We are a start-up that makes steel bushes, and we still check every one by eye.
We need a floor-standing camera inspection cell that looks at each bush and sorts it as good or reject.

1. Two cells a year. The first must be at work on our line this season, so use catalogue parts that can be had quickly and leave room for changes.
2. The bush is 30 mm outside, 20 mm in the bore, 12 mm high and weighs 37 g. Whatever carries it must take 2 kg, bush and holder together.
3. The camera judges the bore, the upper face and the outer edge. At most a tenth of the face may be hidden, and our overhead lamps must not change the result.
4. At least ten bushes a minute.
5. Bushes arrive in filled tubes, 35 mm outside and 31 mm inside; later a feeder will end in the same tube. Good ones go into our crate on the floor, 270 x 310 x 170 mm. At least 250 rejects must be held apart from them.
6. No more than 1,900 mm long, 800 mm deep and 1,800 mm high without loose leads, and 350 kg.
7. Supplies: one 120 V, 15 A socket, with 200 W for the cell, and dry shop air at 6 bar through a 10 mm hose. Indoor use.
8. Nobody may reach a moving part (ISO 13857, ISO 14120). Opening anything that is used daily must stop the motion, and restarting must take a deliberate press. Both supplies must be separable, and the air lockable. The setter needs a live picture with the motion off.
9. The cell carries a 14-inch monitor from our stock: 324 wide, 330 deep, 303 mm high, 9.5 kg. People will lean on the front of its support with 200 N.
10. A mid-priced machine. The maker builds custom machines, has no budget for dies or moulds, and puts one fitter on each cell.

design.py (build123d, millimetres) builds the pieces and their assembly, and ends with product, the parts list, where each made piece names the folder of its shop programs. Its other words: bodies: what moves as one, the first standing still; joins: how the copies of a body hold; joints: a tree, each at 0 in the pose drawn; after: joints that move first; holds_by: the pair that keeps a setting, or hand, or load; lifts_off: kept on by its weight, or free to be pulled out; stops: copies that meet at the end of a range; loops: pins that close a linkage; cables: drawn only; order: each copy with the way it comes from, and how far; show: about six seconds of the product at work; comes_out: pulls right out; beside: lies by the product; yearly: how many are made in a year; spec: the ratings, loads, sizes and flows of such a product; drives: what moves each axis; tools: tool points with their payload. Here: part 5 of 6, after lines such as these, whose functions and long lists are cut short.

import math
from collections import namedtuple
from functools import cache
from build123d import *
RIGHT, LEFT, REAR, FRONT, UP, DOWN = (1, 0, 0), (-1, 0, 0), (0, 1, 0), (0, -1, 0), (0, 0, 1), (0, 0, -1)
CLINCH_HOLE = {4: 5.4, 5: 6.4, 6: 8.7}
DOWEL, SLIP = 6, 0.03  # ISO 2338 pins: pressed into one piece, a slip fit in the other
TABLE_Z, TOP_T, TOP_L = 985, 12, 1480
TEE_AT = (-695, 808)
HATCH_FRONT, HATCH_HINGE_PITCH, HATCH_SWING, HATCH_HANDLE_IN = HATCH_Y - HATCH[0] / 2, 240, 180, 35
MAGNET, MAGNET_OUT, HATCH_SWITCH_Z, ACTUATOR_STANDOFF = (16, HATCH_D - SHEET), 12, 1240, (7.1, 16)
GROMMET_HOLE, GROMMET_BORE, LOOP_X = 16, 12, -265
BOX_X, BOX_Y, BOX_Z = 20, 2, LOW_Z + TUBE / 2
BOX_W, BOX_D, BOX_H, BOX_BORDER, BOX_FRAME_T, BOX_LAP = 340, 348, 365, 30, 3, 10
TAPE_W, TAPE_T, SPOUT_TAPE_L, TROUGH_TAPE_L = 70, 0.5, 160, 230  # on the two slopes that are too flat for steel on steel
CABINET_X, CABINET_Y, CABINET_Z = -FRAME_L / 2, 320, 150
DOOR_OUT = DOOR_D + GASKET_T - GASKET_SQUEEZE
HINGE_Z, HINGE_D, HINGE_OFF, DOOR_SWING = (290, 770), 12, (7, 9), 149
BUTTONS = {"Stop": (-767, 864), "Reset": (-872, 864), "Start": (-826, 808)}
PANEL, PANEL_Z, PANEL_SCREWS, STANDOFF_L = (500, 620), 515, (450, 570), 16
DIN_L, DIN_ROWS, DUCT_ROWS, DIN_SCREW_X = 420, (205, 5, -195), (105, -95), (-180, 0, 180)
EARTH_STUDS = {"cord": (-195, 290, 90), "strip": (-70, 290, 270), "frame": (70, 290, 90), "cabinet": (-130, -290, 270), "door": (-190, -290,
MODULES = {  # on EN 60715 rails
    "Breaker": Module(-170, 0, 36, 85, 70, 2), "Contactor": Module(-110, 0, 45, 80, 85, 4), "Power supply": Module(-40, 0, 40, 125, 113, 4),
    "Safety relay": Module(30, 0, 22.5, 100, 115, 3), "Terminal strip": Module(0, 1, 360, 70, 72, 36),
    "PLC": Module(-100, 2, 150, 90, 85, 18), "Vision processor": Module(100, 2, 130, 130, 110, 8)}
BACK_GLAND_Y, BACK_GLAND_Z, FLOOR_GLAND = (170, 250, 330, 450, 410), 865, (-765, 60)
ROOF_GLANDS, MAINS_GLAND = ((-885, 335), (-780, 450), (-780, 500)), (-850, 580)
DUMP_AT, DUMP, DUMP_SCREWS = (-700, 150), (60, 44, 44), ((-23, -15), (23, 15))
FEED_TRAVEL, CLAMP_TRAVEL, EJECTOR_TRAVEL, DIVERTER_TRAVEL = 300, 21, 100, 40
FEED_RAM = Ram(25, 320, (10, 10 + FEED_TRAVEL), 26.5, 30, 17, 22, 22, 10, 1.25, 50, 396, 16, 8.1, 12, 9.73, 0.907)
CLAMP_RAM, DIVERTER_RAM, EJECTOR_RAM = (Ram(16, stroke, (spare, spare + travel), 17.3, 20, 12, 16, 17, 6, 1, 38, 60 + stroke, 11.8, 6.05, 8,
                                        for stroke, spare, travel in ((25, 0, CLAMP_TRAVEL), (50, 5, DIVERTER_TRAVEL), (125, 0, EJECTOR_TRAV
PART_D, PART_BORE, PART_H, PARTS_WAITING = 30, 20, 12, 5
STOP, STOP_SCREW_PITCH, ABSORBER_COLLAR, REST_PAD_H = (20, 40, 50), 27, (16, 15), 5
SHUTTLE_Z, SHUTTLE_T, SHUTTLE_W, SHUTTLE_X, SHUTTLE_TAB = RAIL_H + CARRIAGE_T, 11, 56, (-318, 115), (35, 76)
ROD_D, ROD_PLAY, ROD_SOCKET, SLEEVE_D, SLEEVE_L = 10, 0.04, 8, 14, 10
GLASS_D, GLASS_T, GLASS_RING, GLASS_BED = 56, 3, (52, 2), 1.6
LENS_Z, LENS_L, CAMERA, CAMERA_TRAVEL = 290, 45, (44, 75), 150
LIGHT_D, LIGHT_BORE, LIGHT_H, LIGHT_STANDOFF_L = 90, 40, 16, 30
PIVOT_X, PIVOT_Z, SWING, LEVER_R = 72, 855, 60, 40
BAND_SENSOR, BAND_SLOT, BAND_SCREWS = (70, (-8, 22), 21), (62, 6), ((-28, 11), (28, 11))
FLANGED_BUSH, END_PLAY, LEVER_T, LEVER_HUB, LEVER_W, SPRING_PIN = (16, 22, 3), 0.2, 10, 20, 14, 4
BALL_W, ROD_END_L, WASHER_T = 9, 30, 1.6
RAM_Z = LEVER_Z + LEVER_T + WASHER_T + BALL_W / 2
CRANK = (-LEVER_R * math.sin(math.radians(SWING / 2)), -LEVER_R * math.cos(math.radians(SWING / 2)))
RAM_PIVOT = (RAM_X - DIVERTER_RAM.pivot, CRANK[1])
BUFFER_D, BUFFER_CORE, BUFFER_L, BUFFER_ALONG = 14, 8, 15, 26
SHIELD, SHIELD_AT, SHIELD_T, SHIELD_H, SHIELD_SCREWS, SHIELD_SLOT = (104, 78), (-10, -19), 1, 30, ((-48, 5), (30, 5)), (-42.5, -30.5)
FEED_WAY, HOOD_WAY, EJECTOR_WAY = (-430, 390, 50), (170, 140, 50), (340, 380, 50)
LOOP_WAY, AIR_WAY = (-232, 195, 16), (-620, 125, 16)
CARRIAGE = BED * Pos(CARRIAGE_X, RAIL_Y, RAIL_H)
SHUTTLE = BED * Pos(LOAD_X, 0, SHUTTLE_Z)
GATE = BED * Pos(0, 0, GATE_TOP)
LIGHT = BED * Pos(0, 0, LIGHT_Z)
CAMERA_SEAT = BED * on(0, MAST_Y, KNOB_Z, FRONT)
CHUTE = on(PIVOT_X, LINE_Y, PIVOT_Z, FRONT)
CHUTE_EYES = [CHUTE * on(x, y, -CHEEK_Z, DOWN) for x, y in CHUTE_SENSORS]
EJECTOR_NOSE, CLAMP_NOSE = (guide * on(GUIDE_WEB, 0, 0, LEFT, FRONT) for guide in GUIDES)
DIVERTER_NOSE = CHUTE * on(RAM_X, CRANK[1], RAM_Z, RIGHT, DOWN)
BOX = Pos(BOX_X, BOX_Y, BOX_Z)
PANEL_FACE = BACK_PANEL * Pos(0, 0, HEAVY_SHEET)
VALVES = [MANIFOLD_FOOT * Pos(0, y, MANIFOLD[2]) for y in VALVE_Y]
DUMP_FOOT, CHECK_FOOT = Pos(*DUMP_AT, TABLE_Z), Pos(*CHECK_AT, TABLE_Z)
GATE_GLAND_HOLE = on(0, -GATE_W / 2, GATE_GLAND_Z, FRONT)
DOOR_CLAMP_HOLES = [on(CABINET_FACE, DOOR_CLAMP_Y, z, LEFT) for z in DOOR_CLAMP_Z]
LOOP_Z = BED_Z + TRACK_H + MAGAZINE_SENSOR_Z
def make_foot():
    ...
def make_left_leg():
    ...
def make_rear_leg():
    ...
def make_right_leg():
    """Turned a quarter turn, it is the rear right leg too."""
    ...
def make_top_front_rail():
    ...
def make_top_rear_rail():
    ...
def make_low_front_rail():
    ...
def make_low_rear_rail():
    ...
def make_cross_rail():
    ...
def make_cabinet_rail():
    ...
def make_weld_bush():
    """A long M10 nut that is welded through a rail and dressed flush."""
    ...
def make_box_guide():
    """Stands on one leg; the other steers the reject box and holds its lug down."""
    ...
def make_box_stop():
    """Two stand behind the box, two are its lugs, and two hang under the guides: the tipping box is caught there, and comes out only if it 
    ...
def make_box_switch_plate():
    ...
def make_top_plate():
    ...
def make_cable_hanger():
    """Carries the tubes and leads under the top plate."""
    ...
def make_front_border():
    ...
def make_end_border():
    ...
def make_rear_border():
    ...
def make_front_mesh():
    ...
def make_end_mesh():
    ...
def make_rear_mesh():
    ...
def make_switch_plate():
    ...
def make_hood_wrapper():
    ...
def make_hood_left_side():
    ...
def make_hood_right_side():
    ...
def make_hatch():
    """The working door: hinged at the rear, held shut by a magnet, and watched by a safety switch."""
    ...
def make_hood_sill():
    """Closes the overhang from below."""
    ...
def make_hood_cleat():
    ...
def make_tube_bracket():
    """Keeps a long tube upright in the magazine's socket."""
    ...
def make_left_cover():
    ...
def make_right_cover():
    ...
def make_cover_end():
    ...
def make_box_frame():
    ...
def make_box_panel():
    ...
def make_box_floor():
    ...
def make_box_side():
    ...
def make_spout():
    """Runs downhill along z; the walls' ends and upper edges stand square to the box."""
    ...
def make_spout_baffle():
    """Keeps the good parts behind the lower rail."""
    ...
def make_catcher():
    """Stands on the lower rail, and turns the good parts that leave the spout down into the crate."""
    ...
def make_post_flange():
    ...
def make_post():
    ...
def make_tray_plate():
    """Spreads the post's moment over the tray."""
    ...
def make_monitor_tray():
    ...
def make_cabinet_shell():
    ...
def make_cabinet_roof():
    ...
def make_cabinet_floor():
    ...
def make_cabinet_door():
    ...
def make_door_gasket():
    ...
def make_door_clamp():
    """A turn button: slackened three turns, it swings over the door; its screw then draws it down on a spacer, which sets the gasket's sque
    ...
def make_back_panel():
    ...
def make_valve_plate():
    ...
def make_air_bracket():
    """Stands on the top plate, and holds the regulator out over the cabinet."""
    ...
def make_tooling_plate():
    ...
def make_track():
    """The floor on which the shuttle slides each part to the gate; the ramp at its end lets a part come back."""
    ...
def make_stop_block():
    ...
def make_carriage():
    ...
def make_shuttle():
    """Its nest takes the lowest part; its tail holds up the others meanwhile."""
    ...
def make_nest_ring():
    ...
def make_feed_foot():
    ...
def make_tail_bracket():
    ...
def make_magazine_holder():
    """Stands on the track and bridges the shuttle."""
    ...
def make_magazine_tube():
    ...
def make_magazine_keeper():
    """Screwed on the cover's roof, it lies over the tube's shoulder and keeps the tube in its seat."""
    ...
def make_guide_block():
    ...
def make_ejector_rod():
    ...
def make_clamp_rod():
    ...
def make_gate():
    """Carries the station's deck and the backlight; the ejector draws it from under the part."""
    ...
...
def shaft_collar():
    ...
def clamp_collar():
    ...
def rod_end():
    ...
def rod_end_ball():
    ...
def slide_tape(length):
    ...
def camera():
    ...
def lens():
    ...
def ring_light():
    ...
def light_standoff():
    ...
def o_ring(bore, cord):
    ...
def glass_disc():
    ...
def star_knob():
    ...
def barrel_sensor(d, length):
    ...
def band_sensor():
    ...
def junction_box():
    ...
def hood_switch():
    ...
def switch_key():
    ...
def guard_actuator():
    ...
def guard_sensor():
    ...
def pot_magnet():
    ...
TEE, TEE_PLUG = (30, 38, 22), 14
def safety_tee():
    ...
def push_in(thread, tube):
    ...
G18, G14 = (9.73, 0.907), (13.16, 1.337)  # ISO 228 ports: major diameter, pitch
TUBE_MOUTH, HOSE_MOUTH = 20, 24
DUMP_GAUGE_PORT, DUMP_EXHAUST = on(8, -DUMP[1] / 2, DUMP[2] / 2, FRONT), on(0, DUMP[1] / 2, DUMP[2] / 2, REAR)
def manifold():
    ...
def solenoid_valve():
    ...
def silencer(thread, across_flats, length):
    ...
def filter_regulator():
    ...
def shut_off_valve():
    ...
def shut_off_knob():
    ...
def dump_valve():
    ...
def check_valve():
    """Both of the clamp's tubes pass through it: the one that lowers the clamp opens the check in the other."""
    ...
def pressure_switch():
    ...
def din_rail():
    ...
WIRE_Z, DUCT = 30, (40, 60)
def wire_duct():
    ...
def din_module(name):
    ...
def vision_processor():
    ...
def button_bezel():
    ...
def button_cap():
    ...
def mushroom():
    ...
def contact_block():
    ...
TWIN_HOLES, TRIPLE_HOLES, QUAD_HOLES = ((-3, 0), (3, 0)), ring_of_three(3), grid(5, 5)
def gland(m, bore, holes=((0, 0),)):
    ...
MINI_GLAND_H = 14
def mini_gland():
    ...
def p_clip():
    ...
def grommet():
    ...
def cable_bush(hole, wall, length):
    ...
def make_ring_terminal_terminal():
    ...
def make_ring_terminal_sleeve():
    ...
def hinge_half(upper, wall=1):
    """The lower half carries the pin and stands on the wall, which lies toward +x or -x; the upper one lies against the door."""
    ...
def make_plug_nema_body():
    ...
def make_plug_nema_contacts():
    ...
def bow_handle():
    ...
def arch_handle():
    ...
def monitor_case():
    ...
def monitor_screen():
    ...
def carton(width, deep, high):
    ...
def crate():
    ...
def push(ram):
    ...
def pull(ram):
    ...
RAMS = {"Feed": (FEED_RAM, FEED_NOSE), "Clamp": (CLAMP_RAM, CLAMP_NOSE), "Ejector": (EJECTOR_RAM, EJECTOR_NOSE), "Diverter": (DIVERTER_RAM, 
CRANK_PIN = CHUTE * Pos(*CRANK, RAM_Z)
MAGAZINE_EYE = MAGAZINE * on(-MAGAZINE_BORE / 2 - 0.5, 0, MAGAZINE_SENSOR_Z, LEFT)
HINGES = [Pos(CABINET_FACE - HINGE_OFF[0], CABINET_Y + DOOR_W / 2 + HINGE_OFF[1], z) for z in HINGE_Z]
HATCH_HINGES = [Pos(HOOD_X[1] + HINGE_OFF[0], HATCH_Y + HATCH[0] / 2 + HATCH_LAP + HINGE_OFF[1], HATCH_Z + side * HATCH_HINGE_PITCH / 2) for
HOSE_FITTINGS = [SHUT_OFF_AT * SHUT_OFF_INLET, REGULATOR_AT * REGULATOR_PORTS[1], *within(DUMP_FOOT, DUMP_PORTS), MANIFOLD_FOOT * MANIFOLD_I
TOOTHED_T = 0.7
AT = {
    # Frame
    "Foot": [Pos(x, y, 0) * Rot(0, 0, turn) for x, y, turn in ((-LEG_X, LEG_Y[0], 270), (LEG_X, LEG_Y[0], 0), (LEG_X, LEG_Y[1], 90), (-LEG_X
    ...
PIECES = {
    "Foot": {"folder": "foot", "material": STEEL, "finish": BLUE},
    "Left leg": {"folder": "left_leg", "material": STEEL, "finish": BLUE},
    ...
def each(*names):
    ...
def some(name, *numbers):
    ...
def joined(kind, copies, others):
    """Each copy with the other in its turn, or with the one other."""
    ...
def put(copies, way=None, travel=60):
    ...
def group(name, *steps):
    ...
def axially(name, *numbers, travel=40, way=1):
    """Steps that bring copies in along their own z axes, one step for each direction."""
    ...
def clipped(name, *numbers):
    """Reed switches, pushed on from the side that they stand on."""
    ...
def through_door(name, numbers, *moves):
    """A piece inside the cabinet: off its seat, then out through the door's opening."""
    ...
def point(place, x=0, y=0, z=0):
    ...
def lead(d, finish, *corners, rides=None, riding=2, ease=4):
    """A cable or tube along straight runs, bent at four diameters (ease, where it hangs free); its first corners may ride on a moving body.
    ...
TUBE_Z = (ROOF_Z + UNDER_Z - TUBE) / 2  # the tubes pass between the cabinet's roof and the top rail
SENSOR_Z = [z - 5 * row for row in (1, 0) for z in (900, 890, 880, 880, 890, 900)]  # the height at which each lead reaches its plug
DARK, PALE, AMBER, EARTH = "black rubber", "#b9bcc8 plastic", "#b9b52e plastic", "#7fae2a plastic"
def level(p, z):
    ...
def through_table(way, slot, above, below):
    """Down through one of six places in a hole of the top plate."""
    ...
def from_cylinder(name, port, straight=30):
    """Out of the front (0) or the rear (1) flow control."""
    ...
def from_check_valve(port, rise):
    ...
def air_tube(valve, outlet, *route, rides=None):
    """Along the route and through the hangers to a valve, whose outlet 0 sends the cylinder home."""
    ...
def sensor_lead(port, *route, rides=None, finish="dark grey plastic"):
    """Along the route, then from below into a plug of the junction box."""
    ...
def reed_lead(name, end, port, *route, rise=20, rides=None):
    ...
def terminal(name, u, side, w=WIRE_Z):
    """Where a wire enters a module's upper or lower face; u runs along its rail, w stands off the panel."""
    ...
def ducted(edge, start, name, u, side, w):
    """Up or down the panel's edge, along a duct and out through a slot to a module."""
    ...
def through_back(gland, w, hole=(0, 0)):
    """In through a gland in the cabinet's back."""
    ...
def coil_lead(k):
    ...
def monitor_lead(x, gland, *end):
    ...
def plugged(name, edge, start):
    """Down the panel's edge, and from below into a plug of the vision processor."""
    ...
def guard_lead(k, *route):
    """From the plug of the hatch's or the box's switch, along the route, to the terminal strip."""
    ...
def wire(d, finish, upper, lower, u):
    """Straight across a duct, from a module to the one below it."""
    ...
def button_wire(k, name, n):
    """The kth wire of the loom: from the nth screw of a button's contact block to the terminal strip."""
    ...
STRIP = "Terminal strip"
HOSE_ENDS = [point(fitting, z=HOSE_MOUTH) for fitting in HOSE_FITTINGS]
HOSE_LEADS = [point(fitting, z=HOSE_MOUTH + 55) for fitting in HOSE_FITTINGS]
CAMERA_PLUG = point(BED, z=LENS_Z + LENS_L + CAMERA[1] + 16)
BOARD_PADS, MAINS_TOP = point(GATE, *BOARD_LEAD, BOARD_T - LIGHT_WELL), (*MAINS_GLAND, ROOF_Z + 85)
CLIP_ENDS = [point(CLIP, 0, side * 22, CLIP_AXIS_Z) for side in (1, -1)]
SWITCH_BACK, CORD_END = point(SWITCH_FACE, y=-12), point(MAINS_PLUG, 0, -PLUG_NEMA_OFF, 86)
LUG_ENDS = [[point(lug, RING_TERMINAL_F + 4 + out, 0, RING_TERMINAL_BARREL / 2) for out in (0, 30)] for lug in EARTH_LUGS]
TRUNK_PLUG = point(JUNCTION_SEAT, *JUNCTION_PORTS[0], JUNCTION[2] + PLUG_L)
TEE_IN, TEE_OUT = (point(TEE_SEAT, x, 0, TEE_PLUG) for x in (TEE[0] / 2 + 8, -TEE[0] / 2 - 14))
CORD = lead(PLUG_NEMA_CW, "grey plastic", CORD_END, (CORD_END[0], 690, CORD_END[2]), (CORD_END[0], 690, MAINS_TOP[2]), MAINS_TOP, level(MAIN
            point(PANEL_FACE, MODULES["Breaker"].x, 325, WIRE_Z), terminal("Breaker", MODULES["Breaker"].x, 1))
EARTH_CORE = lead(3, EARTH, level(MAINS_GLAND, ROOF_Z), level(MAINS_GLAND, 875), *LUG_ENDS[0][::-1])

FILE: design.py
CABLES = [
    # Air: supply, regulator to dump valve, dump valve to manifold, then two tubes to each cylinder
    lead(10, DARK, HOSE_ENDS[0], point(HOSE_FITTINGS[0], z=HOSE_MOUTH + 50), (-735, 690, 1090), (-735, 690, 5), (-550, 760, 5), ease=10),
    lead(10, PALE, HOSE_ENDS[1], HOSE_LEADS[1], (-600, 230, 1065), HOSE_LEADS[2], HOSE_ENDS[2], ease=12),
    lead(10, "grey plastic", HOSE_ENDS[3], HOSE_LEADS[3], (-780, 60, 945), HOSE_LEADS[4], HOSE_ENDS[4]),
    lead(6, DARK, *from_cylinder("Clamp", 0, 50), (145, 175, 1120), (80, 175, 1110), *from_check_valve(0, 75)[::-1]),
    lead(6, DARK, *from_cylinder("Clamp", 1, 50), (145, 146, 1180), *from_check_valve(1, 150)[::-1]),
    air_tube(0, 0, *from_check_valve(2, 35), *through_table(HOOD_WAY, 3, 1048, TUBE_Z), 60),
    air_tube(0, 1, *from_check_valve(3, 50), *through_table(HOOD_WAY, 2, 1063, TUBE_Z), 70),
    air_tube(1, 1, *from_cylinder("Ejector", 0), *through_table(EJECTOR_WAY, 3, 1036, TUBE_Z), (330, 250, TUBE_Z), 270),
    air_tube(1, 0, *from_cylinder("Ejector", 1), *through_table(EJECTOR_WAY, 0, 1036, TUBE_Z), (345, 240, TUBE_Z), 280),
    air_tube(2, 0, *from_cylinder("Diverter", 0), (-75, 165, 830), (-190, 221, 850), -260, rides="diverter barrel"),
    air_tube(2, 1, *from_cylinder("Diverter", 1), (-165, 186, 860), (-210, 231, 880), -260, rides="diverter barrel"),
    air_tube(3, 0, *from_cylinder("Feed", 0), *through_table(FEED_WAY, 0, 1066, TUBE_Z), -430),
    air_tube(3, 1, *from_cylinder("Feed", 1), *through_table(FEED_WAY, 3, 1066, TUBE_Z), -530),
    # Sensors
    reed_lead("Feed", 0, 1, *through_table(FEED_WAY, 1, 1076, SENSOR_Z[1])),
    reed_lead("Feed", 1, 7, *through_table(FEED_WAY, 2, 1076, SENSOR_Z[7])),
    reed_lead("Diverter", 1, 2, rise=35, rides="diverter barrel"),
    reed_lead("Diverter", 0, 8, rise=55, rides="diverter barrel"),
    reed_lead("Clamp", 0, 3, (150, 262, 1155), *through_table(HOOD_WAY, 1, 1130, SENSOR_Z[3])),
    reed_lead("Clamp", 1, 9, (165, 262, 1180), *through_table(HOOD_WAY, 0, 1150, SENSOR_Z[9])),
    reed_lead("Ejector", 0, 4, *through_table(EJECTOR_WAY, 2, 1048, SENSOR_Z[4]), (320, 200, SENSOR_Z[4])),
    reed_lead("Ejector", 1, 10, *through_table(EJECTOR_WAY, 1, 1048, SENSOR_Z[10]), (335, 190, SENSOR_Z[10])),
    *(sensor_lead(port, point(eye, z=BAND_SENSOR[2]), point(eye, z=60 + port), (-50 - port, 380 + port, SENSOR_Z[port])) for eye, port in zip(CHUTE_EYES, (5, 11))),
    sensor_lead(6, point(MAGAZINE_EYE, z=30), point(MAGAZINE_EYE, z=55), (LOOP_X - 25, 262, LOOP_Z), (LOOP_X, 258, LOOP_Z), (LOOP_X, 205, LOOP_Z), (LOOP_X, 200, 1005),
                (-200, 200, 1005), (-200, 205, 1085), (LOOP_WAY[0], LOOP_WAY[1], 1085), level(LOOP_WAY, 950), (-250, 171, 935), (-250, 171, SENSOR_Z[6]), finish="grey plastic"),
    lead(7, DARK, TRUNK_PLUG, level(TRUNK_PLUG, BACK_GLAND_Z), *through_back(0, 45), *ducted(244, BACK_GLAND_Z, STRIP, 150, -1, 45)),
    lead(4, PALE, point(DUMP_FOOT, 15, 0, DUMP[2] + 30), point(DUMP_FOOT, 40, 0, DUMP[2] + 30), *through_table(AIR_WAY, 1, 1015, 895), *through_back(1, 54, TRIPLE_HOLES[0]), *ducted(252, 840, STRIP, 110, -1, 54)),
    lead(4, DARK, *(point(DUMP_FOOT * DUMP_GAUGE_PORT, z=z) for z in (36, 60)), (-630, 68, 1007), *through_table(AIR_WAY, 4, 1007, 885), *through_back(1, 36, TRIPLE_HOLES[1]), *ducted(252, 800, STRIP, 90, -1, 36)),
    # Camera, ring light and backlight, each with a loop of slack; none passes through the hood's walls
    lead(7, PALE, CAMERA_PLUG, level(CAMERA_PLUG, 1480), (-10, 260, 1480), (-40, 210, 1230), (-10, 110, 1230), (110, 105, 1270), level(HOOD_WAY, 1250), level(HOOD_WAY, TUBE_Z),
         (90, 150, TUBE_Z), (-420, 150, TUBE_Z), (-500, 200, BACK_GLAND_Z), (-590, BACK_GLAND_Y[4], BACK_GLAND_Z), through_back(4, 46)[1], *plugged("camera", -254, 800), rides="camera", riding=3),
    lead(4, DARK, *(point(LIGHT, 0, LIGHT_D / 2 + out, LIGHT_H / 2) for out in (0, 30)), (160, 380, 1290), (190, 340, 1130), (190, 260, 1230), *through_table(HOOD_WAY, 5, 1230, TUBE_Z),
         (90, 156, TUBE_Z), (-420, 156, TUBE_Z), (-470, 200, 890), *through_back(2, WIRE_Z, TWIN_HOLES[1]), *ducted(232, 835, STRIP, 70, -1, WIRE_Z), rides="camera"),
    lead(3, DARK, BOARD_PADS, *(point(GATE * GATE_GLAND_HOLE, z=z) for z in (-16, MINI_GLAND_H + 14)), (165, 229, 1040), (165, 229, CLIP_ENDS[0][2]), *CLIP_ENDS,
         *through_table(HOOD_WAY, 4, 1085, 905), (80, 161, TUBE_Z), (-390, 161, TUBE_Z), (-440, 175, 860),
         *through_back(2, 16, TWIN_HOLES[0]), *ducted(222, 835, STRIP, 130, -1, 10), rides="gate", riding=3),
    # Valve coils and monitor
    *(coil_lead(k) for k in range(len(VALVES))),
    monitor_lead(80, ROOF_GLANDS[1], *ducted(-230, 845, STRIP, -70, 1, 24)),
    monitor_lead(10, ROOF_GLANDS[2], *plugged("video", -264, 850)),
    # Stop circuit and buttons
    lead(5, AMBER, SWITCH_BACK, (SWITCH_BACK[0], 40, SWITCH_BACK[2]), (-661, 40, 835), (-661, -36, 835), (-628, -36, 832), (-628, -TEE_PLUG, TEE_AT[1]), TEE_IN),
    lead(6, AMBER, TEE_OUT, (TEE_OUT[0] - 30, -TEE_PLUG, TEE_AT[1]), (-738, -30, 755), (-700, -20, 700), (-716, -12, 400), (-728, -4, 80), level(FLOOR_GLAND, 80), level(FLOOR_GLAND, 230),
         *ducted(264, 300, "Safety relay", 30, -1, 16)),
    guard_lead(0, (200, 90, 1090), *through_table(HOOD_WAY, 5.5, 1070, TUBE_Z), (90, 166, TUBE_Z), (-400, 166, TUBE_Z), (-460, 230, 885)),
    guard_lead(1, (-153, 485, 500), (-200, 485, BOX_Z + 2), (-666, 485, BOX_Z + 2), (-666, 485, 770), (-610, 460, 830)),
    *(button_wire(k, *screw) for k, screw in enumerate((name, n) for name in BUTTONS for n in range(4 if name == "Stop" else 2))),
    # Mains and the wiring of the panel
    CORD,
    {**EARTH_CORE, "through": CORD["through"][:7] + EARTH_CORE["through"][1:]},  # runs in the cord's sheath as far as the gland
    lead(3, EARTH, *LUG_ENDS[1], point(PANEL_FACE, EARTH_STUDS["strip"][0], DIN_ROWS[0] + 25, 14), terminal(STRIP, EARTH_STUDS["strip"][0], 1, 14)),
    lead(3, EARTH, *LUG_ENDS[5], (CABINET_X + 55, *through_back(1, 0, TRIPLE_HOLES[2])[0][1:]), through_back(1, 4, TRIPLE_HOLES[2])[1], LUG_ENDS[2][0]),
    lead(3, EARTH, *LUG_ENDS[3], (-755, 450, 160), *LUG_ENDS[6][::-1]),
    lead(3, EARTH, *LUG_ENDS[7], (-900, 550, 240), (-860, 570, 310), (-820, 550, 230), (-790, 510, 170), *LUG_ENDS[4][::-1], rides="door"),  # with a loop for the door's swing
    *(wire(5, DARK, name, STRIP, u) for name, u in (("Breaker", -170), ("Power supply", -50))),
    *(wire(4, "blue plastic", name, STRIP, u) for name, u in (("Contactor", -130), ("Contactor", -110), ("Power supply", -30), ("Safety relay", 30))),
    *(wire(5, "blue plastic", STRIP, name, u) for name, u in (("PLC", -170), ("PLC", -130), ("PLC", -90), ("Vision processor", 50))),
    *(lead(3, "blue plastic", terminal(a, u, side, 38), *(point(PANEL_FACE, x, row, 38) for x in (u, v)), terminal(b, v, side, 38))
      for a, u, b, v, side, row in (("Safety relay", 30, "Contactor", -90, -1, DUCT_ROWS[0]), ("PLC", -50, "Vision processor", 70, 1, DUCT_ROWS[1]))),
]


def placed(name, piece):
    return [place * piece for place in AT[name]]


if __name__ == "__main__":
    assembly = Compound(children=[
        *placed("Foot", make_foot()),  # Foot
        *placed("Left leg", make_left_leg()),  # Left leg
        *placed("Right leg", make_right_leg()),  # Right leg
        *placed("Rear leg", make_rear_leg()),  # Rear leg
        *placed("Top front rail", make_top_front_rail()),  # Top front rail
        *placed("Top rear rail", make_top_rear_rail()),  # Top rear rail
        *placed("Low front rail", make_low_front_rail()),  # Low front rail
        *placed("Low rear rail", make_low_rear_rail()),  # Low rear rail
        *placed("Cross rail", make_cross_rail()),  # Cross rail
        *placed("Cabinet rail", make_cabinet_rail()),  # Cabinet rail
        *placed("Weld bush", make_weld_bush()),  # Weld bush
        *placed("Box guide", make_box_guide()),  # Box guide
        *placed("Box stop", make_box_stop()),  # Box stop
        *placed("Box switch plate", make_box_switch_plate()),  # Box switch plate
        *placed("Top plate", make_top_plate()),  # Top plate
        *placed("Top screw", sunk_screw(10, 30)),  # Top screw
        *placed("Wide bush", cable_bush(FEED_WAY[2], 2, TOP_T)),  # Wide bush
        *placed("Narrow bush", cable_bush(AIR_WAY[2], 1.5, TOP_T)),  # Narrow bush
        *placed("Cable hanger", make_cable_hanger()),  # Cable hanger
        *placed("Hanger screw", button_screw(5, 10)),  # Hanger screw
        *placed("Rivet nut", rivet_nut()),  # Rivet nut
        *placed("Front mesh", make_front_mesh()),  # Front mesh
        *placed("End mesh", make_end_mesh()),  # End mesh
        *placed("Rear mesh", make_rear_mesh()),  # Rear mesh
        *placed("Front border", make_front_border()),  # Front border
        *placed("End border", make_end_border()),  # End border
        *placed("Rear border", make_rear_border()),  # Rear border
        *placed("Guard screw", button_screw(5, 20)),  # Guard screw
        *placed("Switch plate", make_switch_plate()),  # Switch plate
        *placed("Switch plate screw", button_screw(5, 20)),  # Switch plate screw
        *placed("Hood switch", hood_switch()),  # Hood switch
        *placed("Hood switch screw", cap_screw(4, 25)),  # Hood switch screw
        *placed("Safety tee", safety_tee()),  # Safety tee
        *placed("Tee screw", cap_screw(5, 30)),  # Tee screw
        *placed("Guard sensor", guard_sensor()),  # Guard sensor
        *placed("Guard actuator", guard_actuator()),  # Guard actuator
        *placed("Guard switch screw", cap_screw(4, 12)),  # Guard switch screw
        *placed("Guard switch nut", clinch_nut(4)),  # Guard switch nut
        *placed("Actuator standoff", sleeve(4, *ACTUATOR_STANDOFF)),  # Actuator standoff
        *placed("Hood wrapper", make_hood_wrapper()),  # Hood wrapper
        *placed("Hood left side", make_hood_left_side()),  # Hood left side
        *placed("Hood right side", make_hood_right_side()),  # Hood right side
        *placed("Hood sill", make_hood_sill()),  # Hood sill
        *placed("Hatch", make_hatch()),  # Hatch
        *placed("Hatch hinge pin", hinge_half(False, -1)),  # Hatch hinge pin
        *placed("Hatch hinge socket", hinge_half(True, -1)),  # Hatch hinge socket
        *placed("Hatch magnet", pot_magnet()),  # Hatch magnet
        *placed("Magnet screw", button_screw(4, 6)),  # Magnet screw
        *placed("Hood nut", clinch_nut(5)),  # Hood nut
        *placed("Key nut", clinch_nut(4)),  # Key nut
        *placed("Switch key", switch_key()),  # Switch key
        *placed("Key screw", button_screw(4, 8)),  # Key screw
        *placed("Hood cleat", make_hood_cleat()),  # Hood cleat
        *placed("Cleat screw", button_screw(5, 12)),  # Cleat screw
        *placed("Hood screw", button_screw(5, 8)),  # Hood screw
        *placed("Left cover", make_left_cover()),  # Left cover
        *placed("Right cover", make_right_cover()),  # Right cover
        *placed("Cover end", make_cover_end()),  # Cover end
        *placed("Cover screw", button_screw(5, 10)),  # Cover screw
        *placed("Handle", bow_handle()),  # Handle
        *placed("Top handle", arch_handle()),  # Top handle
        *placed("Handle screw", button_screw(5, 10)),  # Handle screw
        *placed("Grommet", grommet()),  # Grommet
        *placed("Tube bracket", make_tube_bracket()),  # Tube bracket
        *placed("Tube bracket nut", clinch_nut(5)),  # Tube bracket nut
        *placed("Tube bracket screw", button_screw(5, 8)),  # Tube bracket screw
        *placed("Box frame", make_box_frame()),  # Box frame
        *placed("Box panel", make_box_panel()),  # Box panel
        *placed("Box floor", make_box_floor()),  # Box floor
        *placed("Box side", make_box_side()),  # Box side
        *placed("Box lug", make_box_stop()),  # Box lug
        *placed("Spout", make_spout()),  # Spout
        *placed("Spout baffle", make_spout_baffle()),  # Spout baffle
        *placed("Spout tape", slide_tape(SPOUT_TAPE_L)),  # Spout tape
        *placed("Catcher", make_catcher()),  # Catcher
        *placed("Catcher screw", button_screw(5, 16)),  # Catcher screw
        *placed("Post flange", make_post_flange()),  # Post flange
        *placed("Post", make_post()),  # Post
        *placed("Tray plate", make_tray_plate()),  # Tray plate
        *placed("Monitor tray", make_monitor_tray()),  # Monitor tray
        *placed("Post screw", cap_screw(8, 20)),  # Post screw
        *placed("Monitor case", monitor_case()),  # Monitor case
        *placed("Monitor screen", monitor_screen()),  # Monitor screen
        *placed("Cabinet shell", make_cabinet_shell()),  # Cabinet shell
        *placed("Cabinet roof", make_cabinet_roof()),  # Cabinet roof
        *placed("Cabinet floor", make_cabinet_floor()),  # Cabinet floor
        *placed("Cabinet door", make_cabinet_door()),  # Cabinet door
        *placed("Door gasket", make_door_gasket()),  # Door gasket
        *placed("Hinge pin", hinge_half(False)),  # Hinge pin
        *placed("Hinge socket", hinge_half(True)),  # Hinge socket
        *placed("Door spacer", sleeve(5.3, 10, DOOR_OUT)),  # Door spacer
        *placed("Door clamp", make_door_clamp()),  # Door clamp
        *placed("Door screw", cap_screw(5, 40)),  # Door screw
        *placed("Cabinet nut", clinch_nut(5)),  # Cabinet nut
        *placed("Standoff", sleeve(6, CLINCH_HOLE[6], STANDOFF_L)),  # Standoff
        *placed("Cabinet washer", sleeve(10.5, 20, 2)),  # Cabinet washer
        *placed("Cabinet screw", cap_screw(10, 20)),  # Cabinet screw
        *placed("Back panel", make_back_panel()),  # Back panel
        *placed("Panel screw", button_screw(6, 12)),  # Panel screw
        *placed("Panel nut", clinch_nut(4)),  # Panel nut
        *placed("Earth stud", clinch_stud()),  # Earth stud
        *placed("Weld stud", weld_stud()),  # Weld stud
        *placed("Earth washer", sleeve(6.4, 11, TOOTHED_T)),  # Earth washer
        *placed("Earth lug", make_ring_terminal_terminal()),  # Earth lug
        *placed("Lug sleeve", make_ring_terminal_sleeve()),  # Lug sleeve
        *placed("Earth nut", nut(6, 10, 5.2)),  # Earth nut
        *placed("DIN rail", din_rail()),  # DIN rail
        *placed("Wire duct", wire_duct()),  # Wire duct
        *placed("DIN screw", button_screw(4, 8)),  # DIN screw
        *placed("Breaker", din_module("Breaker")),  # Breaker
        *placed("Contactor", din_module("Contactor")),  # Contactor
        *placed("Power supply", din_module("Power supply")),  # Power supply
        *placed("Safety relay", din_module("Safety relay")),  # Safety relay
        *placed("Terminal strip", din_module("Terminal strip")),  # Terminal strip
        *placed("PLC", din_module("PLC")),  # PLC
        *placed("Vision processor", vision_processor()),  # Vision processor
        *placed("Stop bezel", button_bezel()),  # Stop bezel
        *placed("Stop button", mushroom()),  # Stop button
        *placed("Stop contacts", contact_block()),  # Stop contacts
        *placed("Reset bezel", button_bezel()),  # Reset bezel
        *placed("Reset button", button_cap()),  # Reset button
        *placed("Reset contacts", contact_block()),  # Reset contacts
        *placed("Start bezel", button_bezel()),  # Start bezel
        *placed("Start button", button_cap()),  # Start button
        *placed("Start contacts", contact_block()),  # Start contacts
        *placed("Gland", gland(20, 7)),  # Gland
        *placed("Twin gland", gland(20, 5, TWIN_HOLES)),  # Twin gland
        *placed("Triple gland", gland(20, 4.2, TRIPLE_HOLES)),  # Triple gland
        *placed("Quad gland", gland(20, 4.2, QUAD_HOLES)),  # Quad gland
        *placed("Gland nut", nut(20, 26, 6)),  # Gland nut
        *placed("Split gland", gland(20, 7)),  # Split gland
        *placed("Mains gland", gland(32, 8.6)),  # Mains gland
        *placed("Mains gland nut", nut(32, 41, 7)),  # Mains gland nut
        *placed("Plug body", make_plug_nema_body()),  # Plug body
        *placed("Plug contacts", make_plug_nema_contacts()),  # Plug contacts
        *placed("Valve plate", make_valve_plate()),  # Valve plate
        *placed("Valve plate screw", cap_screw(5, 12)),  # Valve plate screw
        *placed("Manifold", manifold()),  # Manifold
        *placed("Manifold screw", cap_screw(5, 30)),  # Manifold screw
        *placed("Valve", solenoid_valve()),  # Valve
        *placed("Valve screw", cap_screw(3, 35)),  # Valve screw
        *placed("Tube fitting", push_in(G18[0], 6)),  # Tube fitting
        *placed("Hose fitting", push_in(G14[0], 10)),  # Hose fitting
        *placed("Silencer", silencer(G18[0], 13, 20)),  # Silencer
        *placed("Air bracket", make_air_bracket()),  # Air bracket
        *placed("Air bracket screw", cap_screw(6, 16)),  # Air bracket screw
        *placed("Regulator screw", cap_screw(5, 12)),  # Regulator screw
        *placed("Filter regulator", filter_regulator()),  # Filter regulator
        *placed("Shut-off valve", shut_off_valve()),  # Shut-off valve
        *placed("Shut-off knob", shut_off_knob()),  # Shut-off knob
        *placed("Dump valve", dump_valve()),  # Dump valve
        *placed("Dump valve screw", cap_screw(5, 50)),  # Dump valve screw
        *placed("Dump silencer", silencer(G14[0], 17, 28)),  # Dump silencer
        *placed("Check valve", check_valve()),  # Check valve
        *placed("Check valve screw", cap_screw(5, 30)),  # Check valve screw
        *placed("Pressure switch", pressure_switch()),  # Pressure switch
        *placed("Junction box", junction_box()),  # Junction box
        *placed("Junction screw", cap_screw(5, 30)),  # Junction screw
        *placed("Tooling plate", make_tooling_plate()),  # Tooling plate
        *placed("Bed screw", cap_screw(8, 25)),  # Bed screw
        *placed("Bed dowel", pin(DOWEL, 18)),  # Bed dowel
        *placed("Dowel", pin(DOWEL, 18)),  # Dowel
        *placed("Rail", profile_rail()),  # Rail
        *placed("Rail screw", cap_screw(4, 20)),  # Rail screw
        *placed("Rail block", rail_block()),  # Rail block
        *placed("Carriage", make_carriage()),  # Carriage
        *placed("Rest pad", hex_stud(17, REST_PAD_H, 6, 10)),  # Rest pad
        *placed("Block screw", cap_screw(4, 16)),  # Block screw
        *placed("Shuttle", make_shuttle()),  # Shuttle
        *placed("Nest ring", make_nest_ring()),  # Nest ring
        *placed("Shuttle dowel", pin(DOWEL, 18)),  # Shuttle dowel
        *placed("Shuttle screw", cap_screw(6, 20)),  # Shuttle screw
        *placed("Track", make_track()),  # Track
        *placed("Track screw", cap_screw(6, 50)),  # Track screw
        *placed("Stop block", make_stop_block()),  # Stop block
        *placed("Stop screw", cap_screw(6, 60)),  # Stop screw
        *placed("Shock absorber", shock_absorber()),  # Shock absorber
        *placed("Absorber collar", absorber_collar()),  # Absorber collar
        *placed("Absorber nut", nut(12, 18, 6)),  # Absorber nut
        *placed("Feed foot", make_feed_foot()),  # Feed foot
        *placed("Tail bracket", make_tail_bracket()),  # Tail bracket
        *placed("Foot screw", cap_screw(6, 12)),  # Foot screw
        *placed("Tail screw", cap_screw(8, 30)),  # Tail screw
        *placed("Tail nut", lock_nut()),  # Tail nut
        *placed("Feed barrel", ram_barrel(FEED_RAM)),  # Feed barrel
        *placed("Feed piston", ram_rod(FEED_RAM)),  # Feed piston
        *placed("Nose nut", nut(22, 32, 10)),  # Nose nut
        *placed("Floating coupling", floating_coupling()),  # Floating coupling
        *placed("Coupling nut", nut(10, 16, 5)),  # Coupling nut
        *placed("Feed flow control", flow_control(FEED_RAM)),  # Feed flow control
        *placed("Feed reed", reed_switch(FEED_RAM)),  # Feed reed
        *placed("Magazine holder", make_magazine_holder()),  # Magazine holder
        *placed("Holder screw", cap_screw(6, 50)),  # Holder screw
        *placed("Magazine tube", make_magazine_tube()),  # Magazine tube
        *placed("Magazine keeper", make_magazine_keeper()),  # Magazine keeper
        *placed("Keeper nut", clinch_nut(4)),  # Keeper nut
        *placed("Keeper screw", button_screw(4, 8)),  # Keeper screw
        *placed("Magazine sensor", barrel_sensor(8, 30)),  # Magazine sensor
        *placed("Magazine sensor nut", nut(8, 13, 4)),  # Magazine sensor nut
        *placed("Workpiece", sleeve(PART_BORE, PART_D, PART_H)),  # Workpiece
        *placed("Guide block", make_guide_block()),  # Guide block
        *placed("Guide screw", cap_screw(5, 35)),  # Guide screw
        *placed("Guide bush", sleeve(ROD_D, SLEEVE_D, SLEEVE_L)),  # Guide bush
        *placed("Ejector barrel", ram_barrel(EJECTOR_RAM)),  # Ejector barrel
        *placed("Ejector piston", ram_rod(EJECTOR_RAM)),  # Ejector piston
        *placed("Clamp barrel", ram_barrel(CLAMP_RAM)),  # Clamp barrel
        *placed("Clamp piston", ram_rod(CLAMP_RAM)),  # Clamp piston
        *placed("Guide nose nut", nut(16, 24, 8)),  # Guide nose nut
        *placed("Piston nut", nut(6, 10, 3)),  # Piston nut
        *placed("Flow control", flow_control(CLAMP_RAM)),  # Flow control
        *placed("Reed", reed_switch(CLAMP_RAM)),  # Reed
        *placed("Ejector rod", make_ejector_rod()),  # Ejector rod
        *placed("Clamp rod", make_clamp_rod()),  # Clamp rod
        *placed("Ejector rod screw", cap_screw(5, 25)),  # Ejector rod screw
        *placed("Clamp rod screw", cap_screw(5, 16)),  # Clamp rod screw
        *placed("Stop collar", clamp_collar()),  # Stop collar
        *placed("Stop collar screw", cap_screw(3, 8)),  # Stop collar screw
        *placed("Gate way", make_gate_way()),  # Gate way
        *placed("Way washer", sleeve(5.3, 10, 1)),  # Way washer
        *placed("Way screw", button_screw(5, 35)),  # Way screw
        *placed("Gate", make_gate()),  # Gate
        *placed("Backlight board", make_backlight_board()),  # Backlight board
        *placed("Board screw", cap_screw(3, 6)),  # Board screw
        *placed("Glass ring", o_ring(*GLASS_RING)),  # Glass ring
        *placed("Opal glass", glass_disc()),  # Opal glass
        *placed("Gate deck", make_gate_deck()),  # Gate deck
        *placed("Deck screw", sunk_screw(3, 10)),  # Deck screw
        *placed("Gate gland", mini_gland()),  # Gate gland
        *placed("Lead clip", p_clip()),  # Lead clip
        *placed("Clip screw", button_screw(4, 10)),  # Clip screw
        *placed("Clamp arm", make_clamp_arm()),  # Clamp arm
        *placed("Clamp pad", make_clamp_pad()),  # Clamp pad
        *placed("Pad screw", sunk_screw(4, 16)),  # Pad screw
        *placed("Mast", make_mast()),  # Mast
        *placed("Mast screw", cap_screw(8, 25)),  # Mast screw
        *placed("Camera bracket", make_camera_bracket()),  # Camera bracket
        *placed("Knob washer", sleeve(8.4, 16, WASHER_T)),  # Knob washer
        *placed("Star knob", star_knob()),  # Star knob
        *placed("Camera", camera()),  # Camera
        *placed("Lens", lens()),  # Lens
        *placed("Camera screw", cap_screw(4, 40)),  # Camera screw
        *placed("Ring light", ring_light()),  # Ring light
        *placed("Light standoff", light_standoff()),  # Light standoff
        *placed("Light screw", cap_screw(4, 55)),  # Light screw
        *placed("Front cheek", make_front_cheek()),  # Front cheek
        *placed("Rear cheek", make_rear_cheek()),  # Rear cheek
        *placed("Chute left wall", make_chute_left_wall()),  # Chute left wall
        *placed("Chute right wall", make_chute_right_wall()),  # Chute right wall
        *placed("Chute floor", make_chute_floor()),  # Chute floor
        *placed("Trough", make_trough()),  # Trough
        *placed("Trough lid", make_trough_lid()),  # Trough lid
        *placed("Trough tape", slide_tape(TROUGH_TAPE_L)),  # Trough tape
        *placed("Pivot post", make_pivot_post()),  # Pivot post
        *placed("Chute flange", make_chute_flange()),  # Chute flange
        *placed("Chute screw", cap_screw(6, 16)),  # Chute screw
        *placed("Flap bush", flanged_bush()),  # Flap bush
        *placed("Flap shaft", make_flap_shaft()),  # Flap shaft
        *placed("Collar", shaft_collar()),  # Collar
        *placed("Collar screw", set_screw(5, 6)),  # Collar screw
        *placed("Flap", make_flap()),  # Flap
        *placed("Flap screw", button_screw(4, 10)),  # Flap screw
        *placed("Lever", make_lever()),  # Lever
        *placed("Spring pin", sleeve(2.4, SPRING_PIN, LEVER_HUB)),  # Spring pin
        *placed("Crank washer", sleeve(6.4, 12, WASHER_T)),  # Crank washer
        *placed("Crank screw", button_screw(6, 20)),  # Crank screw
        *placed("Rod end", rod_end()),  # Rod end
        *placed("Rod end ball", rod_end_ball()),  # Rod end ball
        *placed("Diverter barrel", ram_barrel(DIVERTER_RAM)),  # Diverter barrel
        *placed("Diverter piston", ram_rod(DIVERTER_RAM)),  # Diverter piston
        *placed("Pivot screw", shoulder_screw()),  # Pivot screw
        *placed("Buffer core", sleeve(5.3, BUFFER_CORE, BUFFER_L)),  # Buffer core
        *placed("Buffer", sleeve(BUFFER_CORE, BUFFER_D, BUFFER_L - 1)),  # Buffer
        *placed("Buffer screw", cap_screw(5, 20)),  # Buffer screw

        *placed("Shield spacer", sleeve(4.3, 8, SHIELD_H)),  # Shield spacer
        *placed("Lever shield", make_lever_shield()),  # Lever shield
        *placed("Shield screw", cap_screw(4, 35)),  # Shield screw
        *placed("Chute sensor", band_sensor()),  # Chute sensor
        *placed("Chute sensor screw", cap_screw(4, 25)),  # Chute sensor screw
        *placed("Crate", crate()),  # Crate
        *placed("Small carton", carton(215, 200, 130)),  # Small carton
        *placed("Large carton", carton(215, 150, 250)),  # Large carton
    ])


LEGS = ["Left leg-1", "Right leg-1", "Right leg-2", "Rear leg-1"]
DOOR_CLAMPS = {f"door clamp {k + 1}": copy for k, copy in enumerate(each("Door clamp"))}
RIVETED = [*some("Left leg", 1, 1), *["Low front rail-1", "Top front rail-1"] * 2, *some("Right leg", 1, 1),
           *some("Right leg", 1, 1, 2, 2), "Low rear rail-1", "Top rear rail-1", *some("Rear leg", 1, 1), *some("Right leg", 2, 2), "Low rear rail-1", "Top rear rail-1",
           *some("Top front rail", 1, 1), "Left leg-1", *some("Low front rail", 1, 1)]
GUIDE_UNIT = {"Ejector": (0, RIGHT, LEFT, UP), "Clamp": (1, UP, DOWN, REAR)}


def guide_unit_steps(name, yoke):
    k, back, ahead, free = GUIDE_UNIT[name]
    return [put(f"Guide block-{k + 1}"), put(some("Guide bush", 4 * k + 1, 4 * k + 2), ahead, 20), put(some("Guide bush", 4 * k + 3, 4 * k + 4), back, 20),
            put(each(f"{name} barrel", f"{name} piston"), back, 190), put(f"Guide nose nut-{k + 1}", ahead, 150), put(f"Piston nut-{k + 1}", ahead, 20), put(yoke, ahead, 40),
            put(f"{name} rod", back, 190), put(f"{name} rod screw", ahead, 100), put(some("Flow control", 2 * k + 1, 2 * k + 2), free, 30), clipped("Reed", 2 * k + 1, 2 * k + 2)]


def earth_steps(*numbers):
    """Toothed washer, lug and nut on each stud."""
    return [*axially("Earth washer", *numbers, travel=20), *({**axially("Earth lug", k, travel=20)[0], "put": [f"Earth lug-{k}", f"Lug sleeve-{k}"]} for k in numbers), *axially("Earth nut", *numbers, travel=20)]


def end_stop_steps(k):
    return [group(f"end stop {k}", put(f"Stop block-{k}"), *axially("Shock absorber", k), *axially("Absorber collar", k, way=-1), *axially("Absorber nut", k)), put(f"@end stop {k}", UP)]


def guard_steps(mesh, border, way, *screws):
    return [group(border, put(border), put(mesh, tuple(-v for v in way), 20)), put(f"@{border}", way, 100), *axially("Guard screw", *screws)]


product = {
    "name": "Camera inspection cell",
    "yearly": 2,
    "pieces": PIECES,
    "bodies": {
        "frame": ["Top plate-1"],
        # Every screw of a moving link, of the stops and of the cylinders' mounts is fitted with threadlocker.
        "shuttle": [*each("Carriage", "Rest pad", "Rail block", "Block screw", "Shuttle", "Nest ring", "Shuttle dowel", "Shuttle screw", "Feed piston", "Floating coupling", "Coupling nut"), "Workpiece-1"],
        "clamp": [*each("Clamp arm", "Clamp pad", "Pad screw", "Clamp rod", "Clamp rod screw", "Clamp piston"), "Piston nut-2"],
        "gate": [*each("Gate", "Backlight board", "Board screw", "Glass ring", "Opal glass", "Gate deck", "Deck screw", "Gate gland", "Ejector rod", "Ejector rod screw", "Ejector piston", "Stop collar", "Stop collar screw"), "Piston nut-1"],
        "flap": each("Flap shaft", "Flap", "Flap screw", "Lever", "Spring pin", "Crank washer", "Crank screw", "Rod end ball", "Collar", "Collar screw"),
        "diverter barrel": ["Diverter barrel-1", *some("Flow control", 5, 6), *some("Reed", 5, 6)],
        "diverter rod": ["Diverter piston-1", "Rod end-1", "Piston nut-3"],
        "camera": each("Camera bracket", "Knob washer", "Star knob", "Camera", "Lens", "Camera screw", "Ring light", "Light standoff", "Light screw"),
        "reject box": [*each("Box frame", "Box panel", "Box floor", "Box side", "Box lug", "Spout", "Spout baffle", "Spout tape"), "Guard actuator-2", *some("Guard switch screw", 7, 8), *some("Guard switch nut", 3, 4)],
        "hatch": [*each("Hatch", "Hatch hinge socket", "Actuator standoff"), "Handle-2", *some("Handle screw", 3, 4), "Guard actuator-1", *some("Guard switch screw", 5, 6)],
        "door": [*each("Cabinet door", "Hinge socket"), "Weld stud-3", "Earth washer-8", "Earth lug-8", "Lug sleeve-8", "Earth nut-8"],
        **{name: [copy] for name, copy in DOOR_CLAMPS.items()},
    },
    "joins": [
        # MIG welds
        *joined("weld", each("Foot"), LEGS),
        *(join for rail in ("Top front rail-1", "Low front rail-1") for join in joined("weld", rail, LEGS[:2])),
        *(join for rail in ("Top rear rail-1", "Low rear rail-1") for join in joined("weld", rail, LEGS[2:])),
        *(join for rail in ("Cross rail-1", *each("Cabinet rail")) for join in joined("weld", rail, LEGS[::3])),
        *(join for rail in some("Cross rail", 2, 3) for join in joined("weld", rail, LEGS[1:3])),
        *joined("weld", "Cross rail-4", each("Top front rail", "Top rear rail")),
        *(join for rail in some("Cross rail", 5, 6) for join in joined("weld", rail, each("Low front rail", "Low rear rail"))),
        *joined("weld", each("Weld bush"), each("Top front rail", "Top rear rail") * 4 + some("Cabinet rail", 1, 1, 2, 2)),
        *joined("weld", each("Box guide", "Box stop", "Box switch plate"), [*some("Cross rail", 5, 6, 5, 6), *each("Box guide"), "Cross rail-5"]),
        *joined("weld", each("Front mesh", "End mesh", "Rear mesh"), each("Front border", "End border", "Rear border")),
        *joined("weld", "Post-1", ["Post flange-1", "Tray plate-1"]), *joined("weld", "Tray plate-1", "Monitor tray-1"),
        # Stud welds, masked from the powder
        *joined("weld", each("Weld stud"), ["Cabinet rail-2", "Cabinet floor-1", "Cabinet door-1"]),
        # TIG welds
        *joined("weld", "Hood wrapper-1", each("Hood left side", "Hood right side", "Hood sill")),
        *joined("weld", "Hood right side-1", each("Hatch hinge pin")), *joined("weld", "Hatch-1", each("Hatch hinge socket")),
        *joined("weld", each("Cover end"), each("Left cover", "Right cover")),
        *joined("weld", "Box frame-1", each("Box panel", "Box floor", "Box side")), *joined("weld", "Box floor-1", each("Box side")),
        *joined("weld", "Spout-1", ["Box side-2", "Spout baffle-1"]), *joined("weld", each("Box lug"), each("Box side")),
        *joined("weld", "Cabinet shell-1", each("Cabinet roof", "Cabinet floor", "Hinge pin")), *joined("weld", "Cabinet door-1", each("Hinge socket")),
        *(join for cheek in each("Front cheek", "Rear cheek") for join in joined("weld", cheek, each("Chute left wall", "Chute right wall", "Chute floor", "Chute flange"))),
        *joined("weld", ["Trough-1", "Pivot post-1"], ["Rear cheek-1", "Front cheek-1"]), *joined("weld", "Trough-1", ["Front cheek-1", "Trough lid-1"]),
        # Clinch parts, dowels, bushes and rings
        *joined("press", each("Hood nut"), each("Hood left side", "Hood right side")), *joined("press", each("Key nut"), "Hood sill-1"),
        *joined("press", each("Tube bracket nut"), "Hood left side-1"),
        *joined("press", each("Guard switch nut"), each("Hood right side", "Box floor")), *joined("press", each("Actuator standoff"), "Hatch-1"), *joined("press", each("Keeper nut"), "Left cover-1"),
        *joined("press", each("Cabinet nut"), ["Cabinet shell-1"] * 3 + ["Cabinet roof-1"] * 4), *joined("press", each("Standoff"), "Cabinet shell-1"),
        *joined("press", each("Earth stud", "Panel nut"), "Back panel-1"),
        *joined("crimp", each("Rivet nut"), RIVETED),  # set with a pulling tool, like a blind rivet
        *joined("press", each("Bed dowel"), "Top plate-1"), *joined("press", some("Dowel", 1, 2, 3, 4, 5, 6), "Tooling plate-1"), *joined("press", some("Dowel", 7, 8), "Mast-1"),
        *joined("press", each("Shuttle dowel"), "Carriage-1"), *joined("press", "Nest ring-1", "Shuttle-1"),
        *joined("press", each("Guide bush"), each("Guide block")), *joined("press", each("Flap bush"), each("Front cheek", "Rear cheek")),
        *joined("press", "Spring pin-1", ["Lever-1", "Flap shaft-1"]),
        *joined("clamp", each("Stop collar"), each("Ejector rod")),
        *joined("press", each("Wide bush", "Narrow bush"), "Top plate-1"),
        *joined("glue", "Door gasket-1", each("Cabinet shell", "Cabinet roof", "Cabinet floor")),
        *joined("glue", each("Spout tape", "Trough tape"), each("Spout", "Trough")),
        *joined("snap", "Grommet-1", "Left cover-1"),
        *joined("snap", each("Feed reed", "Reed"), each("Feed barrel", "Ejector barrel", "Clamp barrel", "Diverter barrel")),
        *([f"{name}-1", f"DIN rail-{module.row + 1}", "snap"] for name, module in MODULES.items()),
        *joined("rests", "Monitor case-1", "Monitor tray-1"),
    ],
    "joints": [
        {"name": "feed", "type": "slide", "on": "frame", "moves": "shuttle", "at": point(CARRIAGE), "axis": RIGHT, "range": [0, FEED_TRAVEL]},
        {"name": "clamp", "type": "slide", "on": "frame", "moves": "clamp", "at": point(CLAMP_NOSE), "axis": DOWN, "range": [0, CLAMP_RAM.stroke]},
        {"name": "ejector", "type": "slide", "on": "frame", "moves": "gate", "at": point(EJECTOR_NOSE), "axis": RIGHT, "range": [0, EJECTOR_TRAVEL]},
        {"name": "diverter", "type": "hinge", "on": "frame", "moves": "flap", "at": point(CHUTE), "axis": FRONT, "range": [0, SWING]},
        {"name": "diverter pivot", "type": "hinge", "on": "frame", "moves": "diverter barrel", "at": point(CHUTE, *RAM_PIVOT, RAM_Z), "axis": FRONT},
        {"name": "diverter stroke", "type": "slide", "on": "diverter barrel", "moves": "diverter rod", "at": point(DIVERTER_NOSE), "axis": RIGHT, "range": [0, DIVERTER_TRAVEL]},
        {"name": "camera height", "type": "slide", "on": "frame", "moves": "camera", "at": point(CAMERA_SEAT), "axis": UP, "range": [-CAMERA_TRAVEL / 2, CAMERA_TRAVEL / 2], "holds_by": ["Camera bracket-1", "Mast-1"]},
        {"name": "reject box", "type": "slide", "on": "frame", "moves": "reject box", "at": point(BOX), "axis": FRONT, "range": [0, BOX_D + 20], "comes_out": True},
        {"name": "hatch", "type": "hinge", "on": "frame", "moves": "hatch", "at": point(HATCH_HINGES[0]), "axis": UP, "range": [0, HATCH_SWING], "lifts_off": True},
        *({"name": name, "type": "hinge", "on": "frame", "moves": name, "at": point(DOOR_CLAMP_HOLES[k], z=DOOR_OUT), "axis": LEFT, "holds_by": [copy, f"Door screw-{k + 1}"]}
          for k, (name, copy) in enumerate(DOOR_CLAMPS.items())),
        {"name": "door", "type": "hinge", "on": "frame", "moves": "door", "at": point(HINGES[0]), "axis": DOWN, "range": [0, DOOR_SWING], "lifts_off": True, "after": dict.fromkeys(DOOR_CLAMPS, 180)},
    ],
    "loops": [{"between": ["diverter rod", "flap"], "at": point(CRANK_PIN), "axis": FRONT}],  # the rod end's ball can tilt too
    "stops": [
        {"joint": "feed", "at": 0, "between": ["Rest pad-1", "Absorber collar-1"]},
        {"joint": "feed", "at": FEED_TRAVEL, "between": ["Rest pad-2", "Absorber collar-2"]},
        *({"joint": "ejector", "at": 0, "between": [collar, "Guide block-1"]} for collar in each("Stop collar")),
        {"joint": "diverter", "at": 0, "between": ["Lever-1", "Buffer-1"]},
        {"joint": "diverter", "at": SWING, "between": ["Lever-1", "Buffer-2"]},
        *({"joint": "camera height", "at": side * CAMERA_TRAVEL / 2, "between": ["Camera bracket-1", "Mast-1"]} for side in (-1, 1)),
        {"joint": "reject box", "at": 0, "between": ["Box floor-1", "Box stop-1"]},
        *({"joint": "hatch", "at": angle, "between": ["Hatch-1", "Hood right side-1"]} for angle in (0, HATCH_SWING)),
        {"joint": "door", "at": DOOR_SWING, "between": ["Cabinet door-1", "Cabinet shell-1"]},
    ],
    # Rated: the piston's force at 5 bar on the way in; peak: on the way out; both before seal friction. The diverter's lever stands 30 degrees off square at its ends.
    "drives": [
        *({"joint": name.lower(), "by": each(f"{name} barrel", f"{name} piston"), "rated": pull(RAMS[name][0]), "peak": push(RAMS[name][0]), "speed": speed}
          for name, speed in (("Feed", 500), ("Clamp", 150), ("Ejector", 300))),
        {"joint": "diverter", "by": each("Diverter barrel", "Diverter piston"), "rated": round(pull(DIVERTER_RAM) * -CRANK[1] / 1000, 1), "peak": round(push(DIVERTER_RAM) * LEVER_R / 1000, 1), "speed": 300},
    ],
    "tools": [{"on": "Shuttle-1", "at": point(SHUTTLE, z=SHUTTLE_T), "payload_kg": 2}],
    "cables": CABLES,
    "order": [
        put("Foot"), put(LEGS, UP, 100),
        put(["Low front rail-1", "Top front rail-1"], FRONT, 100), put(["Low rear rail-1", "Top rear rail-1"], REAR, 100),
        put([*each("Cabinet rail"), "Cross rail-1"], LEFT, 100), put(some("Cross rail", 2, 3), RIGHT, 100), put(some("Cross rail", 4, 5, 6), UP, 100),
        *axially("Weld bush", travel=80), put("Box guide", UP), put(some("Box stop", 1, 2), UP), put(some("Box stop", 3, 4), FRONT), put("Box switch plate", UP),
        *axially("Weld stud", 1), *axially("Rivet nut"), *earth_steps(6), put("Guard sensor-2", FRONT), *axially("Guard switch screw", 3, 4),
        put("Top plate", UP, 100), *axially("Top screw"), *axially("Bed dowel"), put(each("Wide bush", "Narrow bush"), UP),

        group("chute", put("Rear cheek"), put(each("Chute left wall", "Chute right wall", "Chute floor"), FRONT, 100), put("Trough", FRONT, 100), put("Front cheek", FRONT, 100),
              put("Trough lid", FRONT), put("Chute flange", UP), put("Pivot post", FRONT), put("Trough tape", [[0, -240, -111.9]]), *axially("Flap bush"),
              put("Flap shaft", FRONT, 150), put("Flap", (-0.5, 0, -0.866), 220), *axially("Flap screw", travel=90), put("Lever", FRONT), *axially("Spring pin", travel=25),
              put("Collar", REAR), *axially("Collar screw", travel=15), *(put([f"Buffer core-{k}", f"Buffer-{k}"], FRONT) for k in (1, 2)), *axially("Buffer screw"),
              group("diverter cylinder", put(each("Diverter barrel", "Diverter piston")), put("Piston nut-3", RIGHT), put(each("Rod end", "Rod end ball"), RIGHT),
                    *axially("Flow control", 5, 6), clipped("Reed", 5, 6)),
              put("Crank washer", FRONT), put("@diverter cylinder", FRONT), *axially("Pivot screw"), *axially("Crank screw"),
              put("Shield spacer", FRONT), put("Lever shield", FRONT), *axially("Shield screw"),
              *axially("Chute sensor"), *axially("Chute sensor screw")),
        put("Cable hanger", DOWN), *axially("Hanger screw"), put("Junction box", DOWN), *axially("Junction screw"),
        put("@chute", [[0, 0, -100], [0, -700, 0]]), *axially("Chute screw"), put("Catcher", UP), *axially("Catcher screw"),

        group("bed", put("Tooling plate"), *axially("Dowel", 1, 2, 3, 4, 5, 6), put("Mast", UP), *axially("Mast screw"), *axially("Dowel", 7, 8)),
        put("@bed", UP, 100), *axially("Bed screw"),
        put("Rail", UP), *axially("Rail screw"), put("Rail block-1", RIGHT, 500), put("Rail block-2", RIGHT, 450),
        put("Feed foot", UP), *axially("Foot screw", 1, 2), put(each("Feed barrel", "Feed piston"), LEFT, 100), put("Nose nut", RIGHT, 80),
        put("Tail bracket", REAR), *axially("Foot screw", 3, 4), *axially("Tail screw"), *axially("Tail nut"),
        put("Coupling nut-1", RIGHT), put("Floating coupling", RIGHT), put("Coupling nut-2", RIGHT),
        put("Carriage", [[30, 0, 0], [0, 0, 100]]), *axially("Block screw"), *axially("Shuttle dowel"), *axially("Rest pad", travel=20),
        *end_stop_steps(1), *end_stop_steps(2), *axially("Stop screw", travel=80),
        *axially("Feed flow control"), clipped("Feed reed", 1, 2),
        put("Track", UP), *axially("Track screw", travel=70), put("Gate way", UP), put("Way washer", UP), *axially("Way screw"),
        group("gate", put("Gate"), put("Backlight board", UP), *axially("Board screw"), *axially("Gate gland"),
              put("Glass ring", UP), put("Opal glass", UP), put("Gate deck", UP), *axially("Deck screw")),
        group("ejector", *guide_unit_steps("Ejector", "@gate"), put("Stop collar", RIGHT), *axially("Stop collar screw", travel=20)),
        put("@ejector", UP, 100), *axially("Guide screw", 1, 2, 3, 4),
        group("shuttle", put("Shuttle"), put("Nest ring", UP)), put("@shuttle", UP), *axially("Shuttle screw"),
        group("magazine", put("Magazine holder"), *axially("Magazine sensor"), *axially("Magazine sensor nut")),
        put("@magazine", UP), *axially("Holder screw", travel=55),
        group("arm", put("Clamp arm"), put("Clamp pad", DOWN), *axially("Pad screw")), group("clamp", *guide_unit_steps("Clamp", "@arm")),
        put("@clamp", REAR, 100), *axially("Guide screw", 5, 6, 7, 8), put("Lead clip", RIGHT), *axially("Clip screw"), put("Check valve", UP), *axially("Check valve screw"),
        group("ring light", put("Ring light"), *axially("Light standoff")),
        group("camera and lens", put("Camera"), put("Lens", DOWN)),
        group("camera", put("@ring light"), put("Camera bracket", UP), *axially("Light screw", travel=70), put("@camera and lens", UP, 120), *axially("Camera screw", travel=80)),
        put("@camera", REAR, 100), put("Knob washer", FRONT), *axially("Star knob"),

        group("roof", put("Cabinet roof"), *axially("Cabinet nut", *range(4, 8))),
        group("floor", put("Cabinet floor"), *axially("Weld stud", 2)),
        group("enclosure", put("Cabinet shell"), through_door("Cabinet nut", (1, 2, 3), (15, 0, 0), (0, 80, 0)), *axially("Standoff", way=-1),
              put("@roof", UP), put("@floor", DOWN), put("Hinge pin", LEFT), put("Door gasket", LEFT), *earth_steps(7),
              *(step for name in ("Gland", "Twin gland", "Triple gland", "Quad gland", "Split gland", "Mains gland") for step in axially(name)),
              through_door("Gland nut", (1, 2, 3, 4, 8), (-30, 0, 0), (0, 0, -60)), through_door("Gland nut", (5, 6, 9), (0, 0, -80)),
              through_door("Gland nut", (7,), (0, 0, 80), (0, 60, 0)), through_door("Mains gland nut", (1,), (0, 0, -80), (0, -60, 0)),
              *(step for name in BUTTONS for step in (put(each(f"{name} bezel", f"{name} button"), FRONT), through_door(f"{name} contacts", (1,), (0, 80, 0), (0, 0, -50))))),
        put("@enclosure", LEFT, 100), *axially("Cabinet washer"), *axially("Cabinet screw"),
        group("wired panel", put("Back panel"), *axially("Earth stud", way=-1), *axially("Panel nut"), *earth_steps(1, 2, 3, 4, 5),
              put(each("DIN rail", "Wire duct"), LEFT), *axially("DIN screw", travel=80),
              *(put(name, LEFT, 130) for name in MODULES)),
        put("@wired panel", LEFT, 300), *axially("Panel screw"),
